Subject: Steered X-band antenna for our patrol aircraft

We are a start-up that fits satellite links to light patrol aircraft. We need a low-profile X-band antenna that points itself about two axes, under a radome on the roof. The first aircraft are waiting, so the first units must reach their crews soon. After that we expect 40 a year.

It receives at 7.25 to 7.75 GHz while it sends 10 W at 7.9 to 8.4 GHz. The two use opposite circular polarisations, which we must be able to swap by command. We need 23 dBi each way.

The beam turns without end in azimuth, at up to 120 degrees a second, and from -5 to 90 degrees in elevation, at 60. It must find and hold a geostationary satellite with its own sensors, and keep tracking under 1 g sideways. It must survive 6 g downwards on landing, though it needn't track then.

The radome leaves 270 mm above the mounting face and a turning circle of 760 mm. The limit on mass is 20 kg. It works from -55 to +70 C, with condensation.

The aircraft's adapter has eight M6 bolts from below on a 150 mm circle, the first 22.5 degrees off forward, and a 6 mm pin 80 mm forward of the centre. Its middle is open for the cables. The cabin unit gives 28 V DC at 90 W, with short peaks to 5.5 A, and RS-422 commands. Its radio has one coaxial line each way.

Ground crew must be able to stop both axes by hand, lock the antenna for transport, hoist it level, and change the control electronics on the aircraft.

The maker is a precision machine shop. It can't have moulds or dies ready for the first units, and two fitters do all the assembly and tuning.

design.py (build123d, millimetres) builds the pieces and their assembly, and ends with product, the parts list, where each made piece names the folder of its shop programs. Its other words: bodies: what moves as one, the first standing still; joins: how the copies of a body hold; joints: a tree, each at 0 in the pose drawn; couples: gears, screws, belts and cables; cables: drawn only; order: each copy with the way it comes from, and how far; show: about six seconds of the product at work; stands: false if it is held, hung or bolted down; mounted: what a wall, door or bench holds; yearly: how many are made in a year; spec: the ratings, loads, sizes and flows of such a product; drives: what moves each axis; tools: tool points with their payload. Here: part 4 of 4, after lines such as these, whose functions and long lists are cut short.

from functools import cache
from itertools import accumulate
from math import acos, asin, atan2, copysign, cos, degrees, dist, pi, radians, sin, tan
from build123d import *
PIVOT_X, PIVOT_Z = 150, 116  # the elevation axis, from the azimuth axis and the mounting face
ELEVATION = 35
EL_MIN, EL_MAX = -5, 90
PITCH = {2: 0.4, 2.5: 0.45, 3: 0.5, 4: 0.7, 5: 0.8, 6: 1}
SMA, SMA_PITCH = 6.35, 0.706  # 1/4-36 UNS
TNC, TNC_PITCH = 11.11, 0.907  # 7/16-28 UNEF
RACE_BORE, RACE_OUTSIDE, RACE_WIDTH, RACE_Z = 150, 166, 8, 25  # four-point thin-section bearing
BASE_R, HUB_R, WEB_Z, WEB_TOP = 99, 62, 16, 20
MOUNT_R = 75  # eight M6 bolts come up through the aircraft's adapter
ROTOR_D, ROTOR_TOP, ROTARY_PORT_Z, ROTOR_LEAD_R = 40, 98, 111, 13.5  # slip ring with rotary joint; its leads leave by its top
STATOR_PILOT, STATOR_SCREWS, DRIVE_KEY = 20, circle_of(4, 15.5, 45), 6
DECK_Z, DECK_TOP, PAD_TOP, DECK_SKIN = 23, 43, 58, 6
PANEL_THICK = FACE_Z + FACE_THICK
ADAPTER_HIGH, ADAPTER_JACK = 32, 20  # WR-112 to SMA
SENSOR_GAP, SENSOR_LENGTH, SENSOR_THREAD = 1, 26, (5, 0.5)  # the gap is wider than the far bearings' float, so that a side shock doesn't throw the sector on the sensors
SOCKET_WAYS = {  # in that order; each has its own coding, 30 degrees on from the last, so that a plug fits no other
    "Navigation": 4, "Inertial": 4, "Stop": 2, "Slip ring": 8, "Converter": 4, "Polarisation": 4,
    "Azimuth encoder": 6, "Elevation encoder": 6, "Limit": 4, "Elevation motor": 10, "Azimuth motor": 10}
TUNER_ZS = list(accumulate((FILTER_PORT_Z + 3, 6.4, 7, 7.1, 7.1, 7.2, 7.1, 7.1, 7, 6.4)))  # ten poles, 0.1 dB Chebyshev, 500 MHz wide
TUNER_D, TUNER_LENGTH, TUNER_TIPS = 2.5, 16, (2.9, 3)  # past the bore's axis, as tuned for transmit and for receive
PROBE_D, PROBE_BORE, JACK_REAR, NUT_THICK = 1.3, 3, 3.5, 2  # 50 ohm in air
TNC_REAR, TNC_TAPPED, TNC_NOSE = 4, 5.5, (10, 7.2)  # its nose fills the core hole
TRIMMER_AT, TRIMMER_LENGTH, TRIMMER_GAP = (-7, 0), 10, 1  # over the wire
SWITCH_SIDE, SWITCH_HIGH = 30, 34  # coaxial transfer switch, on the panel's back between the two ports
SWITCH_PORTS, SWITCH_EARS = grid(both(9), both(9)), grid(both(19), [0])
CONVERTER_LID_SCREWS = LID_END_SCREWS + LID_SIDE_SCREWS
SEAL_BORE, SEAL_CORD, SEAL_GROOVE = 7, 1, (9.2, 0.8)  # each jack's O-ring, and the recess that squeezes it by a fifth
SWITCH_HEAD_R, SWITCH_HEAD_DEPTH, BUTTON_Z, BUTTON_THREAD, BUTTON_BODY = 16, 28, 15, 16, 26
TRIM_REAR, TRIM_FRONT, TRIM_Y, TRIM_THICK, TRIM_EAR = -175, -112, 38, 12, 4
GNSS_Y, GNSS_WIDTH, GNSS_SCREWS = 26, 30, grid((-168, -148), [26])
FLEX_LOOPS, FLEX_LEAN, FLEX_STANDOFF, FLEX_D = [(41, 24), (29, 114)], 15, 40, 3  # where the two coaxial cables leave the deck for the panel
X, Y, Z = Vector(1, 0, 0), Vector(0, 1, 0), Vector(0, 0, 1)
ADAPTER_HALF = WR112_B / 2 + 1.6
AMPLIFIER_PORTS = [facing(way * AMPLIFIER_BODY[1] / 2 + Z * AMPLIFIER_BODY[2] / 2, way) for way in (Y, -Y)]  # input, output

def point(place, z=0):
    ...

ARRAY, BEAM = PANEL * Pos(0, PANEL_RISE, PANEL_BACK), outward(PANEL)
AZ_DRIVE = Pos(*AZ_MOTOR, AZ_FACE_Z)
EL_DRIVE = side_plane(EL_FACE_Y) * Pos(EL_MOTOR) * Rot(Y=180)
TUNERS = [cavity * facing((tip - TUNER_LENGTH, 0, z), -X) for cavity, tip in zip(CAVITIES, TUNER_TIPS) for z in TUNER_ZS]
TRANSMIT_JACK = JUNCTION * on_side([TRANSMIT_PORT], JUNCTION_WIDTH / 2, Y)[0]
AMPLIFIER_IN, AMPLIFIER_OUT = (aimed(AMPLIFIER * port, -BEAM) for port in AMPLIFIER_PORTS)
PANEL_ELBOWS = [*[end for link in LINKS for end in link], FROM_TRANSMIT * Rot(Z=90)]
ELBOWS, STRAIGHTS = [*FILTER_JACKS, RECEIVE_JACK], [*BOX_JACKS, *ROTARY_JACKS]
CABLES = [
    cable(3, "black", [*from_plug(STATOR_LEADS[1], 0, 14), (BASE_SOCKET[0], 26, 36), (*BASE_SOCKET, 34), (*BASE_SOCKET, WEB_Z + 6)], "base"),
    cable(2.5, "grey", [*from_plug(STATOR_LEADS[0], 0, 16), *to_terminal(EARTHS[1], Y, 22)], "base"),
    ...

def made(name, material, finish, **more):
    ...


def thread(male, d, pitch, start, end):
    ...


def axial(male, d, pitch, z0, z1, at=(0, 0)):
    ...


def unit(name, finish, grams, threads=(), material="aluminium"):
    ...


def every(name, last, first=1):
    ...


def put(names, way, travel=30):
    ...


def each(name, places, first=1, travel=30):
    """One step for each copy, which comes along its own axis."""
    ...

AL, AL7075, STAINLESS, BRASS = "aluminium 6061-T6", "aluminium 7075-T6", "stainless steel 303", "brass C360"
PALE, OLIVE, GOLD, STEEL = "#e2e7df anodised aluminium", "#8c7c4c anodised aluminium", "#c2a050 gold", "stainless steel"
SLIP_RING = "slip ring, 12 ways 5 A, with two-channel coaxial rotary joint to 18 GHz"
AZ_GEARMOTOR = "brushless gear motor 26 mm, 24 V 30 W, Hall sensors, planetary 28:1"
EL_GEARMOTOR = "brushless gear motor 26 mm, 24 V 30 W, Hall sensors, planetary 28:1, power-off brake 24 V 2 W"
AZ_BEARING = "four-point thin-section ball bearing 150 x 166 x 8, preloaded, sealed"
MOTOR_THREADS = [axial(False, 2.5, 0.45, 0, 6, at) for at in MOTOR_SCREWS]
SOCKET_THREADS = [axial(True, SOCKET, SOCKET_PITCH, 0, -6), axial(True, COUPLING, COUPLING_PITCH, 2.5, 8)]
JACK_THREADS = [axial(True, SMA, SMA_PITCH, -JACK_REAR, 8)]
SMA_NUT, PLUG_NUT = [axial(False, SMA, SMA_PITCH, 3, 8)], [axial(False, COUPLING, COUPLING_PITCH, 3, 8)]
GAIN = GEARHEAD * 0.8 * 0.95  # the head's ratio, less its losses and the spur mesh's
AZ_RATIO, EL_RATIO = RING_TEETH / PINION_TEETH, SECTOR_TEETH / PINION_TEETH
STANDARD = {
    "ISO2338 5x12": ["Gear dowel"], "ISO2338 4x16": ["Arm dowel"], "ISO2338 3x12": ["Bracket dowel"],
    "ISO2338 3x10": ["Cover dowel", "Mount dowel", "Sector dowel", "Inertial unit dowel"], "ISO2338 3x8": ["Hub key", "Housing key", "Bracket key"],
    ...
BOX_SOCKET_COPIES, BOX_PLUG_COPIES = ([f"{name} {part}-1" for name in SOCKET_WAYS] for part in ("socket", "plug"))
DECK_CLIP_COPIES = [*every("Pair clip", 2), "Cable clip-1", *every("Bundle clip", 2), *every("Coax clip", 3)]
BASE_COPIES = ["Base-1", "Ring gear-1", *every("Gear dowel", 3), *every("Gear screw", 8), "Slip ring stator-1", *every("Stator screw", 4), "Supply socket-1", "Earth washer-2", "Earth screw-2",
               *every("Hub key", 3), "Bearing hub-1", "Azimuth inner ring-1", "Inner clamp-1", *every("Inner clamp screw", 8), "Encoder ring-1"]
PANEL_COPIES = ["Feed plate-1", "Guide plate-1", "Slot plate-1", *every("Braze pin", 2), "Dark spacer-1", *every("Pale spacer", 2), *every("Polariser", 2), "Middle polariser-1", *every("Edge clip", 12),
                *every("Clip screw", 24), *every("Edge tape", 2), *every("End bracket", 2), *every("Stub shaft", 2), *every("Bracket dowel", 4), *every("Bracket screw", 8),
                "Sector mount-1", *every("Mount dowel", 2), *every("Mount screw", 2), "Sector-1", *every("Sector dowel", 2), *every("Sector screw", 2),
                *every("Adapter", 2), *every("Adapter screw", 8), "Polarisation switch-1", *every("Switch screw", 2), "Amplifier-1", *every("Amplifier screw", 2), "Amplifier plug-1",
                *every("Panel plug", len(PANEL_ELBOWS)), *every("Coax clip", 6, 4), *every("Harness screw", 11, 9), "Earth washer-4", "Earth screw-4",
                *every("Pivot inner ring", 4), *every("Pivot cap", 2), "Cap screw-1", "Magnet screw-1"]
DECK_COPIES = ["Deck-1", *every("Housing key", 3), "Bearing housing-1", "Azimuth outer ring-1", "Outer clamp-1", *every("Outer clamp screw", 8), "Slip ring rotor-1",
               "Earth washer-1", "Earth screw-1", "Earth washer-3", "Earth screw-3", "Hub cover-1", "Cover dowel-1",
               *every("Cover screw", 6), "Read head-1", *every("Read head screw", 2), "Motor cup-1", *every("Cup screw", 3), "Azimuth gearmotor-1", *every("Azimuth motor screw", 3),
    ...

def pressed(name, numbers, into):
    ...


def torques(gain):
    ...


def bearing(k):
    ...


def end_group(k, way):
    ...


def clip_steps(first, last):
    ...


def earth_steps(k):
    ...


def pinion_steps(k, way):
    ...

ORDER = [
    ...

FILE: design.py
    {"group": "panel", "steps": [
        {"put": ["@array"]}, put("Dark spacer-1", BEAM), put("Polariser-2", BEAM), put("Pale spacer-1", BEAM), put("Middle polariser-1", BEAM), put("Pale spacer-2", BEAM), put("Polariser-1", BEAM),
        put("Edge tape-1", -Y), put("Edge tape-2", Y),
        *clip_steps(1, 5), *clip_steps(6, 10), *clip_steps(11, 11), *clip_steps(12, 12), *end_group(1, -Y), *end_group(2, Y),
        put(every("Adapter", 2), -BEAM), put(every("Adapter screw", 8), -BEAM), *earth_steps(4),
        put(every("Mount dowel", 2), -BEAM), put("Sector mount-1", -BEAM), put(every("Mount screw", 2), -BEAM), put(every("Coax clip", 6, 4), -BEAM), put(every("Harness screw", 11, 9), -BEAM),
        put("Polarisation switch-1", -BEAM, 50), put(every("Switch screw", 2), -BEAM, 50), put("Amplifier-1", -BEAM), put(every("Amplifier screw", 2), -BEAM),
        *each("Panel plug", PANEL_ELBOWS, travel=8), *each("Amplifier plug", [AMPLIFIER_OUT], travel=8),
        put(every("Sector dowel", 2), Y), put("Sector-1", Y), put(every("Sector screw", 2), Y), put(bearing(3), Y), put(bearing(4), Y)]},
    {"group": "azimuth drive", "steps": [
        {"put": ["Azimuth gearmotor-1", "Azimuth shaft-1"]}, *pinion_steps(1, -Z), put("Motor cup-1", -Z, 50), put(every("Azimuth motor screw", 3), -Z)]},
    {"group": "control box", "steps": [
        {"put": ["Control box-1"]}, put(BOX_SOCKET_COPIES, Y), put(["Control board-1", *every("Drive board", 2)], -Z, 50), put(every("Board screw", 14), -Z, 50),
        put("Box gasket-1", -Z), put("Box floor-1", -Z), put(every("Floor screw", 14), -Z)]},
    {"group": "converter", "steps": [
        {"put": ["Converter box-1"]}, put(every("Jack seal", 2), Y, 18), put(every("SMA jack", 2), Y, 18), put(every("Jack nut", 2), -Y), put("Socket-1", -Y),
        put("Converter module-1", Z, 50), put(every("Module screw", 4), Z, 50), put("Converter gasket-1", Z), put("Converter lid-1", Z), put(every("Lid screw", len(CONVERTER_LID_SCREWS)), Z)]},
    {"group": "turntable", "steps": [
        {"put": ["Deck-1"]}, put(every("Housing key", 3), -Z), put("Bearing housing-1", -Z), put(["Azimuth inner ring-1", "Azimuth outer ring-1"], -Z), put("Outer clamp-1", -Z),
        put(every("Outer clamp screw", 8), -Z), put("@azimuth drive", Z, 60), put(every("Cup screw", 3), Z),
        put("Switch post-1", Z), put("Collar-1", Z), put("Switch head-1", Z), put("Post screw-1", -Z, 120), *earth_steps(1)]},
    {"group": "filters", "steps": [
        {"put": ["Junction-1"]}, put(["Transmit filter-1", "Receive filter-1"], -Z), put("Coupling wire-1", Z), *each("TNC jack", [TRANSMIT_JACK]), put("Junction lid-1", Z),
        put(every("Junction screw", 8), Z), put("Trimmer-1", Z), put("Output jack-1", Z), put("Jack nut-5", Z), put(every("Probe jack", 2), -Y, 15), put(every("Jack nut", 4, 3), -Y, 12),
        put(every("Tuner", len(TUNERS)), Y, 18)]},
    {"group": "hub cover", "steps": [
        {"put": ["Hub cover-1"]}, put("Read head-1", Z), put(every("Read head screw", 2), Z), put("@filters", Z), put(every("Filter screw", 4), -Z), put(["Standoff-1", "Standoff-3"], Z)]},
    {"group": "elevation drive", "steps": [
        {"put": ["Elevation gearmotor-1", "Elevation shaft-1"]}, *pinion_steps(2, -Y), put("Drive bracket-1", -Y, 40), put(every("Elevation motor screw", 3), -Y),
        put(every("Limit sensor", 2), Y), put(every("Sensor nut", 2), Y), put(every("Sensor nut", 4, 3), -Y)]},
    {"group": "stops", "steps": [{"put": ["Stop bracket-1"]}, put("Buffer-1", Z), put("Buffer-2", X)]},
    {"group": "near arm", "steps": [{"put": ["Near arm-1"]}, put(bearing(2), Y), put(bearing(1), Y), put("Retainer-1", Y), put(every("Retainer screw", 3), Y)]},
    {"group": "trim", "steps": [
        {"put": ["Trim plate-1"]}, put("Stow bush-1", Z), put("Bush clip-1", -Y, 20), put("Socket-2", Z), put("Dust cap-1", Z), put("Navigation receiver-1", Z), put(every("Receiver screw", 2), -Z)]},
    {"put": ["Base-1"]}, put(every("Gear dowel", 3), Z), put("Ring gear-1", Z), put(every("Gear screw", 8), Z), put("Supply socket-1", -Z),
    put(["Slip ring stator-1", "Slip ring rotor-1"], Z), put(every("Stator screw", 4), -Z), *earth_steps(2), put("Encoder ring-1", Z, 100), put(every("Hub key", 3), Z), put("Bearing hub-1", Z, 100),
    put("@turntable", Z, 120), put("Inner clamp-1", Z, 100), put(every("Inner clamp screw", 8), Z),
    put("Cover dowel-1", Z), put("@hub cover", Z, 100), put(every("Cover screw", 6), Z, 120), put("@control box", Z), put(every("Box screw", 4), Z),
    put(every("Bracket key", 2), Z), put("@elevation drive", Z, 60), put("@stops", Z, 60), put(every("Foot screw", 8), Z),  # the drive's four are tightened last, with the mesh set
    put("@converter", Z), put(every("Converter screw", 4), Z), put(every("Inertial unit dowel", 2), Z), put("Inertial unit-1", Z), put(every("Inertial unit screw", 4), Z),
    put("Maintenance switch-1", -Y), put("@trim", Z), put(every("Trim screw", 2), Z),
    put("Standoff-2", Z), put(DECK_CLIP_COPIES, Z), put(every("Harness screw", 8), Z),
    put(BOX_PLUG_COPIES, Y, 12), put("Plug-1", -Y, 12), *each("SMA plug", STRAIGHTS, travel=10), *each("SMA elbow", ELBOWS, travel=10), *each("TNC plug", [TRANSMIT_JACK]),
    put(every("Arm dowel", 2), -Y), put(every("Arm dowel", 4, 3), Y), put("Far arm-1", Y), put(every("Arm washer", 12, 7), Y), put(every("Arm screw", 12, 7), Y), *earth_steps(3),
    {"put": ["@panel"], "path": [[0, -12, 0], [80, 0, 80]]},
    put("@near arm", -Y), put(every("Arm washer", 6), -Y), put(every("Arm screw", 6), -Y), put("Pivot cap-1", -Y), put("Cap screw-1", -Y),
    put("Pivot cap-2", Y), put("Magnet screw-1", Y), put("Elevation encoder-1", Y), put(every("Encoder screw", 2), Y)]

product = {
    "name": "Low-profile two-axis X-band satellite antenna",
    "yearly": 40,
    "pieces": {
        **made("Base", AL, "#2c2822 anodised aluminium"), **made("Ring gear", STAINLESS, STEEL), **made("Inner clamp", AL, PALE), **made("Outer clamp", AL, PALE),
        **made("Bearing hub", "stainless steel 420", STEEL), **made("Bearing housing", "stainless steel 420", STEEL),
        **made("Deck", AL, "#d9dcc8 anodised aluminium"), **made("Hub cover", AL, "#2c2822 anodised aluminium"), **made("Motor cup", AL, OLIVE), **made("Pinion", "stainless steel 420", STEEL),
        **made("Near arm", AL7075, PALE), **made("Far arm", AL7075, PALE), **made("Retainer", "stainless steel 304", STEEL), **made("Stub shaft", STAINLESS, STEEL),
        **made("Pivot cap", AL, "#6b5f4c anodised aluminium"), **made("End bracket", AL, PALE),
        **made("Feed plate", AL, PALE), **made("Guide plate", AL, PALE), **made("Slot plate", AL, PALE),
        **made("Dark spacer", "foam", "#1c1010 foam"), **made("Pale spacer", "foam", "#ecd9b4 foam"),  # rigid structural foam
        **made("Polariser", "FR4", "#b0741a plastic"), **made("Middle polariser", "FR4", "#d8b070 plastic"),
        **made("Edge tape", "PET", "#c2500f plastic"), **made("Edge clip", "stainless steel 304", STEEL),
        **made("Sector", STAINLESS, STEEL), **made("Sector mount", AL, PALE), **made("Drive bracket", AL, "#a59a70 anodised aluminium"), **made("Stop bracket", AL, OLIVE),
        **made("Control box", AL, "#dde6e2 anodised aluminium"), **made("Box floor", AL, PALE), **made("Control board", "FR4", "green"), **made("Drive board", "FR4", "green"),
        **made("Receive filter", BRASS, "silver", folder="filter"), **made("Coupling wire", "brass C260", "silver"),
        **made("Transmit filter", BRASS, "#8a7440 brass", folder="filter"),  # silver-plated like the other, with olive lacquer outside
        **made("Junction", BRASS, GOLD), **made("Junction lid", BRASS, GOLD), **made("Converter box", AL, PALE), **made("Converter lid", AL, PALE),
        **made("Switch post", AL, PALE), **made("Collar", AL, "#e0302c anodised aluminium"), **made("Switch head", AL, PALE),
        **made("Box gasket", "silicone", "#a8a8a4 plastic"), **made("Converter gasket", "silicone", "#a8a8a4 plastic"),  # filled to conduct
        **made("Trim plate", STAINLESS, STEEL), **made("Stow bush", "acetal (POM)", "white plastic"),
        **{name: {"bought": standard, "finish": STEEL} for standard, names in STANDARD.items() for name in names},
        "Arm screw": {"bought": "ISO4762 M4x18", "finish": "#a8843c zinc steel"},
        "Arm washer": {"bought": "ISO7089 M4", "finish": "#a8843c zinc steel"},
        "Braze pin": unit("aluminium dowel 3 x 12", "aluminium", 0.2, material=AL),
        "Magnet screw": unit("encoder magnet in a countersunk screw M4 x 10", STEEL, 1.3, [axial(True, 4, 0.7, -2.5, -10)], STEEL),
        "Azimuth inner ring": unit(AZ_BEARING, "steel", 90, material="steel"),
        "Azimuth outer ring": unit(AZ_BEARING, "steel", 110, material="steel"),
        "Slip ring stator": unit(SLIP_RING, "aluminium", 140, [axial(False, 3, 0.5, 0, 7, at) for at in STATOR_SCREWS]),
        "Slip ring rotor": unit(SLIP_RING, "#202020 anodised aluminium", 260, [thread(True, SMA, SMA_PITCH, *[way * r + Z * (ROTARY_PORT_Z - WEB_TOP) for r in (10, 16)]) for way in (-Y, Y)]),
        "Azimuth gearmotor": unit(AZ_GEARMOTOR, "#86743a paint", 225, MOTOR_THREADS),
        "Azimuth shaft": unit(AZ_GEARMOTOR, "steel", 5, material="steel"),
        "Elevation gearmotor": unit(EL_GEARMOTOR, "#86743a paint", 280, MOTOR_THREADS),
        "Elevation shaft": unit(EL_GEARMOTOR, "steel", 5, material="steel"),
        "Encoder ring": unit("absolute magnetic encoder ring 104 x 124 x 2", "#303030 steel", 50, material="steel"),
        "Read head": unit("absolute encoder read head, 18 bit, SSI, 5 V 0.1 A", "black plastic", 8),
        "Elevation encoder": unit("on-axis absolute magnetic encoder, 16 bit, SSI, 5 V 0.03 A", "#303030 anodised aluminium", 30),
        "Limit sensor": unit("inductive proximity sensor M5 x 0.5, range 2.5 mm, 28 V 0.01 A", STEEL, 3, [axial(True, *SENSOR_THREAD, 0, SENSOR_LENGTH - 4)], STEEL),
        "Sensor nut": unit("the sensor's lock nut, M5 x 0.5", STEEL, 0.7, [axial(False, *SENSOR_THREAD, 0, 2.5)], STEEL),
        "Standoff": unit("hexagon standoff M3 x 40, male and female", STEEL, 8, [axial(True, 3, 0.5, 0, -5), axial(False, 3, 0.5, FLEX_STANDOFF, FLEX_STANDOFF - 8)], STEEL),
        "Bundle clip": unit("cushioned loop clip for a bundle of 12", "black rubber", 3, material=STEEL),
        "Pair clip": unit("cushioned loop clip for a bundle of 6", "black rubber", 2, material=STEEL),
        "Cable clip": unit("cushioned loop clip for a cable of 4", "black rubber", 1.5, material=STEEL),
        "Coax clip": unit("cushioned loop clip for a cable of 3", "black rubber", 1.5, material=STEEL),
        "Buffer": unit("rubber buffer 10 x 8 with stud M4 x 6", "black rubber", 2, [axial(True, 4, 0.7, 0, -6)], "rubber"),
        "Polarisation switch": unit("coaxial transfer switch, four SMA ports, to 18 GHz, 70 dB isolation, latching, 28 V 0.2 A", "#5c5030 paint", 110,
                                    [axial(True, SMA, SMA_PITCH, SWITCH_HIGH + 2, SWITCH_HIGH + 8, at) for at in SWITCH_PORTS]),
        "Adapter": unit("waveguide to coaxial adapter, WR-112 with a UBR84 flange to SMA, 7.05 to 10 GHz", OLIVE, 55,
                        [thread(True, SMA, SMA_PITCH, *[(ADAPTER_HALF + x, 0, -ADAPTER_JACK) for x in (2, 8)])]),
        "Amplifier": unit("low-noise amplifier, 7.25 to 7.75 GHz, 60 K, 30 dB, with a 50 dB transmit-reject filter, SMA, 28 V 0.06 A", OLIVE, 55,
                          [thread(True, SMA, SMA_PITCH, point(port, 2), point(port, 8)) for port in AMPLIFIER_PORTS]),
        "Amplifier plug": unit("SMA plug, for a flexing cable", STEEL, 3, SMA_NUT, STEEL),
        "Converter module": unit("X-band block converter, 28 V 0.3 A", GOLD, 150),
        "Inertial unit": unit("inertial measurement unit, 5 V 0.3 A", "#b9b07c paint", 190),
        "Navigation receiver": unit("satellite navigation receiver with antenna, 5 V 0.2 A", "#7c6430 paint", 90,
                                    [axial(False, 4, 0.7, DECK_TOP + TRIM_THICK, DECK_TOP + TRIM_THICK + 9, at) for at in GNSS_SCREWS]),
        "Maintenance switch": unit("latching push-button stop switch M16 x 1, normally closed, 36 V 2 A", "black plastic", 15, [axial(True, BUTTON_THREAD, 1, 0, -7)]),
        "Supply socket": unit("keyed circular socket M12 x 1, 8 ways 5 A", OLIVE, 6, SOCKET_THREADS[:1]),
        **{f"{name} socket": unit(f"circular socket M12 x 1, coding {k}, {ways} ways {3 + 2 * (name == 'Slip ring')} A", OLIVE, 6, SOCKET_THREADS) for k, (name, ways) in enumerate(SOCKET_WAYS.items(), 1)},
        **{f"{name} plug": unit(f"circular plug, coding {k}, {ways} ways {3 + 2 * (name == 'Slip ring')} A", "black plastic", 9, PLUG_NUT) for k, (name, ways) in enumerate(SOCKET_WAYS.items(), 1)},
        "Socket": unit("keyed circular socket M12 x 1, 4 ways 3 A", OLIVE, 6, SOCKET_THREADS),
        "Plug": unit("keyed circular plug, 4 ways 3 A", "black plastic", 9, PLUG_NUT),
        "Dust cap": unit("screw-on dust cap", "#e6ee3c plastic", 4, PLUG_NUT, "HDPE"),
        "SMA jack": unit("sealed SMA bulkhead jack on a lead with a push-on plug", GOLD, 4, [axial(True, SMA, SMA_PITCH, -1, 8)], "brass"),
        "Jack nut": unit("the jack's nut, 1/4-36", GOLD, 0.5, [axial(False, SMA, SMA_PITCH, 0, NUT_THICK)], "brass"),
        "Output jack": unit("SMA screw-in jack, threaded all along, with a long extended pin", GOLD, 3, JACK_THREADS, "brass"),
        "Probe jack": unit("SMA screw-in jack, threaded all along, with an extended pin", GOLD, 3, JACK_THREADS, "brass"),
        "Tuner": unit("self-locking microwave tuning screw M2.5 x 16", "silver", 0.6, [axial(True, TUNER_D, PITCH[TUNER_D], 0, -TUNER_LENGTH)], "brass"),
        "Trimmer": unit("self-locking microwave tuning screw M2.5 x 10", "brass", 0.4, [axial(True, TUNER_D, PITCH[TUNER_D], 0, -TRIMMER_LENGTH)], "brass"),
        "Jack seal": {"bought": f"ORING {SEAL_BORE}x{SEAL_CORD}", "finish": "#b04830 rubber", "material": "silicone"},
        "SMA plug": unit("SMA plug", STEEL, 3, SMA_NUT, STEEL),
        "Panel plug": unit("SMA right-angle plug, low loss", STEEL, 5, SMA_NUT, STEEL),
        "SMA elbow": unit("SMA right-angle plug", STEEL, 5, SMA_NUT, STEEL),
        "TNC jack": unit("TNC screw-in jack with a solder cup, 50 ohm, to 11 GHz", "#202020 nickel", 10, [axial(True, TNC, TNC_PITCH, 0, -TNC_REAR), axial(True, TNC, TNC_PITCH, 2.5, 10)], "brass"),
        "TNC plug": unit("TNC plug with boot", "#202020 nickel", 18, [axial(False, TNC, TNC_PITCH, 3, 10)], "brass"),
    },
    "bodies": {"base": BASE_COPIES, "deck": DECK_COPIES, "panel": PANEL_COPIES,
               "azimuth pinion": ["Azimuth shaft-1", "Pinion-1", "Set screw-1"], "elevation pinion": ["Elevation shaft-1", "Pinion-2", "Set screw-2"]},
    "joins": [  # every screw goes in with thread-locking compound, which isn't listed
        *pressed("Gear dowel", (1, 2, 3), "Base-1"), *pressed("Hub key", (1, 2, 3), "Base-1"), *pressed("Housing key", (1, 2, 3), "Deck-1"), *pressed("Bracket key", (1, 2), "Deck-1"),
        *pressed("Arm dowel", (1, 2, 3, 4), "Deck-1"), *pressed("Cover dowel", [1], "Deck-1"), *pressed("Inertial unit dowel", (1, 2), "Deck-1"),
        *pressed("Bracket dowel", (1, 2, 3, 4), "Feed plate-1"), *pressed("Mount dowel", (1, 2), "Feed plate-1"),
        *pressed("Sector dowel", (1, 2), "Sector mount-1"), *pressed("Stub shaft", [1], "End bracket-1"), *pressed("Stub shaft", [2], "End bracket-2"), ["Bush clip-1", "Stow bush-1", "snap"],
        # dip-brazed with foil; the pins slip in to align the plates, and are brazed in with them
        ["Feed plate-1", "Guide plate-1", "braze"], ["Guide plate-1", "Slot plate-1", "braze"], *[[pin, "Feed plate-1", "braze"] for pin in every("Braze pin", 2)],
        ["Slot plate-1", "Dark spacer-1", "glue"], ["Dark spacer-1", "Polariser-2", "glue"], ["Polariser-2", "Pale spacer-1", "glue"],
        ["Pale spacer-1", "Middle polariser-1", "glue"], ["Middle polariser-1", "Pale spacer-2", "glue"], ["Pale spacer-2", "Polariser-1", "glue"],
        ["Edge tape-1", "Guide plate-1", "glue"], ["Edge tape-2", "Guide plate-1", "glue"], ["Encoder ring-1", "Base-1", "glue"],
        ["Transmit filter-1", "Junction-1", "solder"], ["Receive filter-1", "Junction-1", "solder"], ["Coupling wire-1", "TNC jack-1", "solder"], ["Trimmer-1", "Junction lid-1", "glue"],
        *[[tuner, "Transmit filter-1" if k < len(TUNER_ZS) else "Receive filter-1", "glue"] for k, tuner in enumerate(every("Tuner", len(TUNERS)))]],  # staked with epoxy once tuned
    "joints": [
        {"name": "azimuth", "type": "hinge", "on": "base", "moves": "deck", "at": [0, 0, RACE_Z + RACE_WIDTH / 2], "axis": [0, 0, 1]},
        {"name": "elevation", "type": "hinge", "on": "deck", "moves": "panel", "at": [PIVOT_X, 0, PIVOT_Z], "axis": [0, -1, 0], "range": [EL_MIN - ELEVATION, EL_MAX - ELEVATION]},
        {"name": "azimuth pinion", "type": "hinge", "on": "deck", "moves": "azimuth pinion", "at": point(AZ_DRIVE), "axis": [0, 0, 1]},
        {"name": "elevation pinion", "type": "hinge", "on": "deck", "moves": "elevation pinion", "at": point(EL_DRIVE), "axis": [0, -1, 0]}],
    "couples": [  # the teeth run in a low-temperature synthetic grease, MIL-PRF-23827
        {"follows": "azimuth pinion", "drive": "azimuth", "ratio": AZ_RATIO, "between": ["Pinion-1", "Ring gear-1"]},
        {"follows": "elevation pinion", "drive": "elevation", "ratio": -EL_RATIO, "between": ["Pinion-2", "Sector-1"]}],
    "drives": [  # the radome keeps fingers and dirt from the open gears
        {"joint": "azimuth", "by": ["Azimuth gearmotor-1", "Azimuth shaft-1"], **torques(GAIN * AZ_RATIO), "speed": 120},
        {"joint": "elevation", "by": ["Elevation gearmotor-1", "Elevation shaft-1"], **torques(GAIN * EL_RATIO), "speed": 60, "brake": True}],
    "tools": [{"on": "Polariser-1", "at": point(ARRAY, PANEL_THICK), "payload_kg": 0}],  # the panel is the payload
    "cables": CABLES,
    "order": ORDER,
    "show": [
        {"move": {"azimuth": -60, "elevation": -30}, "seconds": 1.2}, {"move": {"azimuth": -90, "elevation": -5}, "seconds": 0.9},
        {"move": {"azimuth": 15, "elevation": 52}, "seconds": 1.6}, {"move": {"azimuth": 120, "elevation": 15}, "seconds": 1.5}, {"move": {"azimuth": 0, "elevation": 0}, "seconds": 1.6}],
    "stands": False,
    "mounted": ["Base-1"],
    "spec": {"grams": 16000, "volts": 28, "watts": 90, "mates": [["Base-1", f"PCD {2 * MOUNT_R}"]]},
}
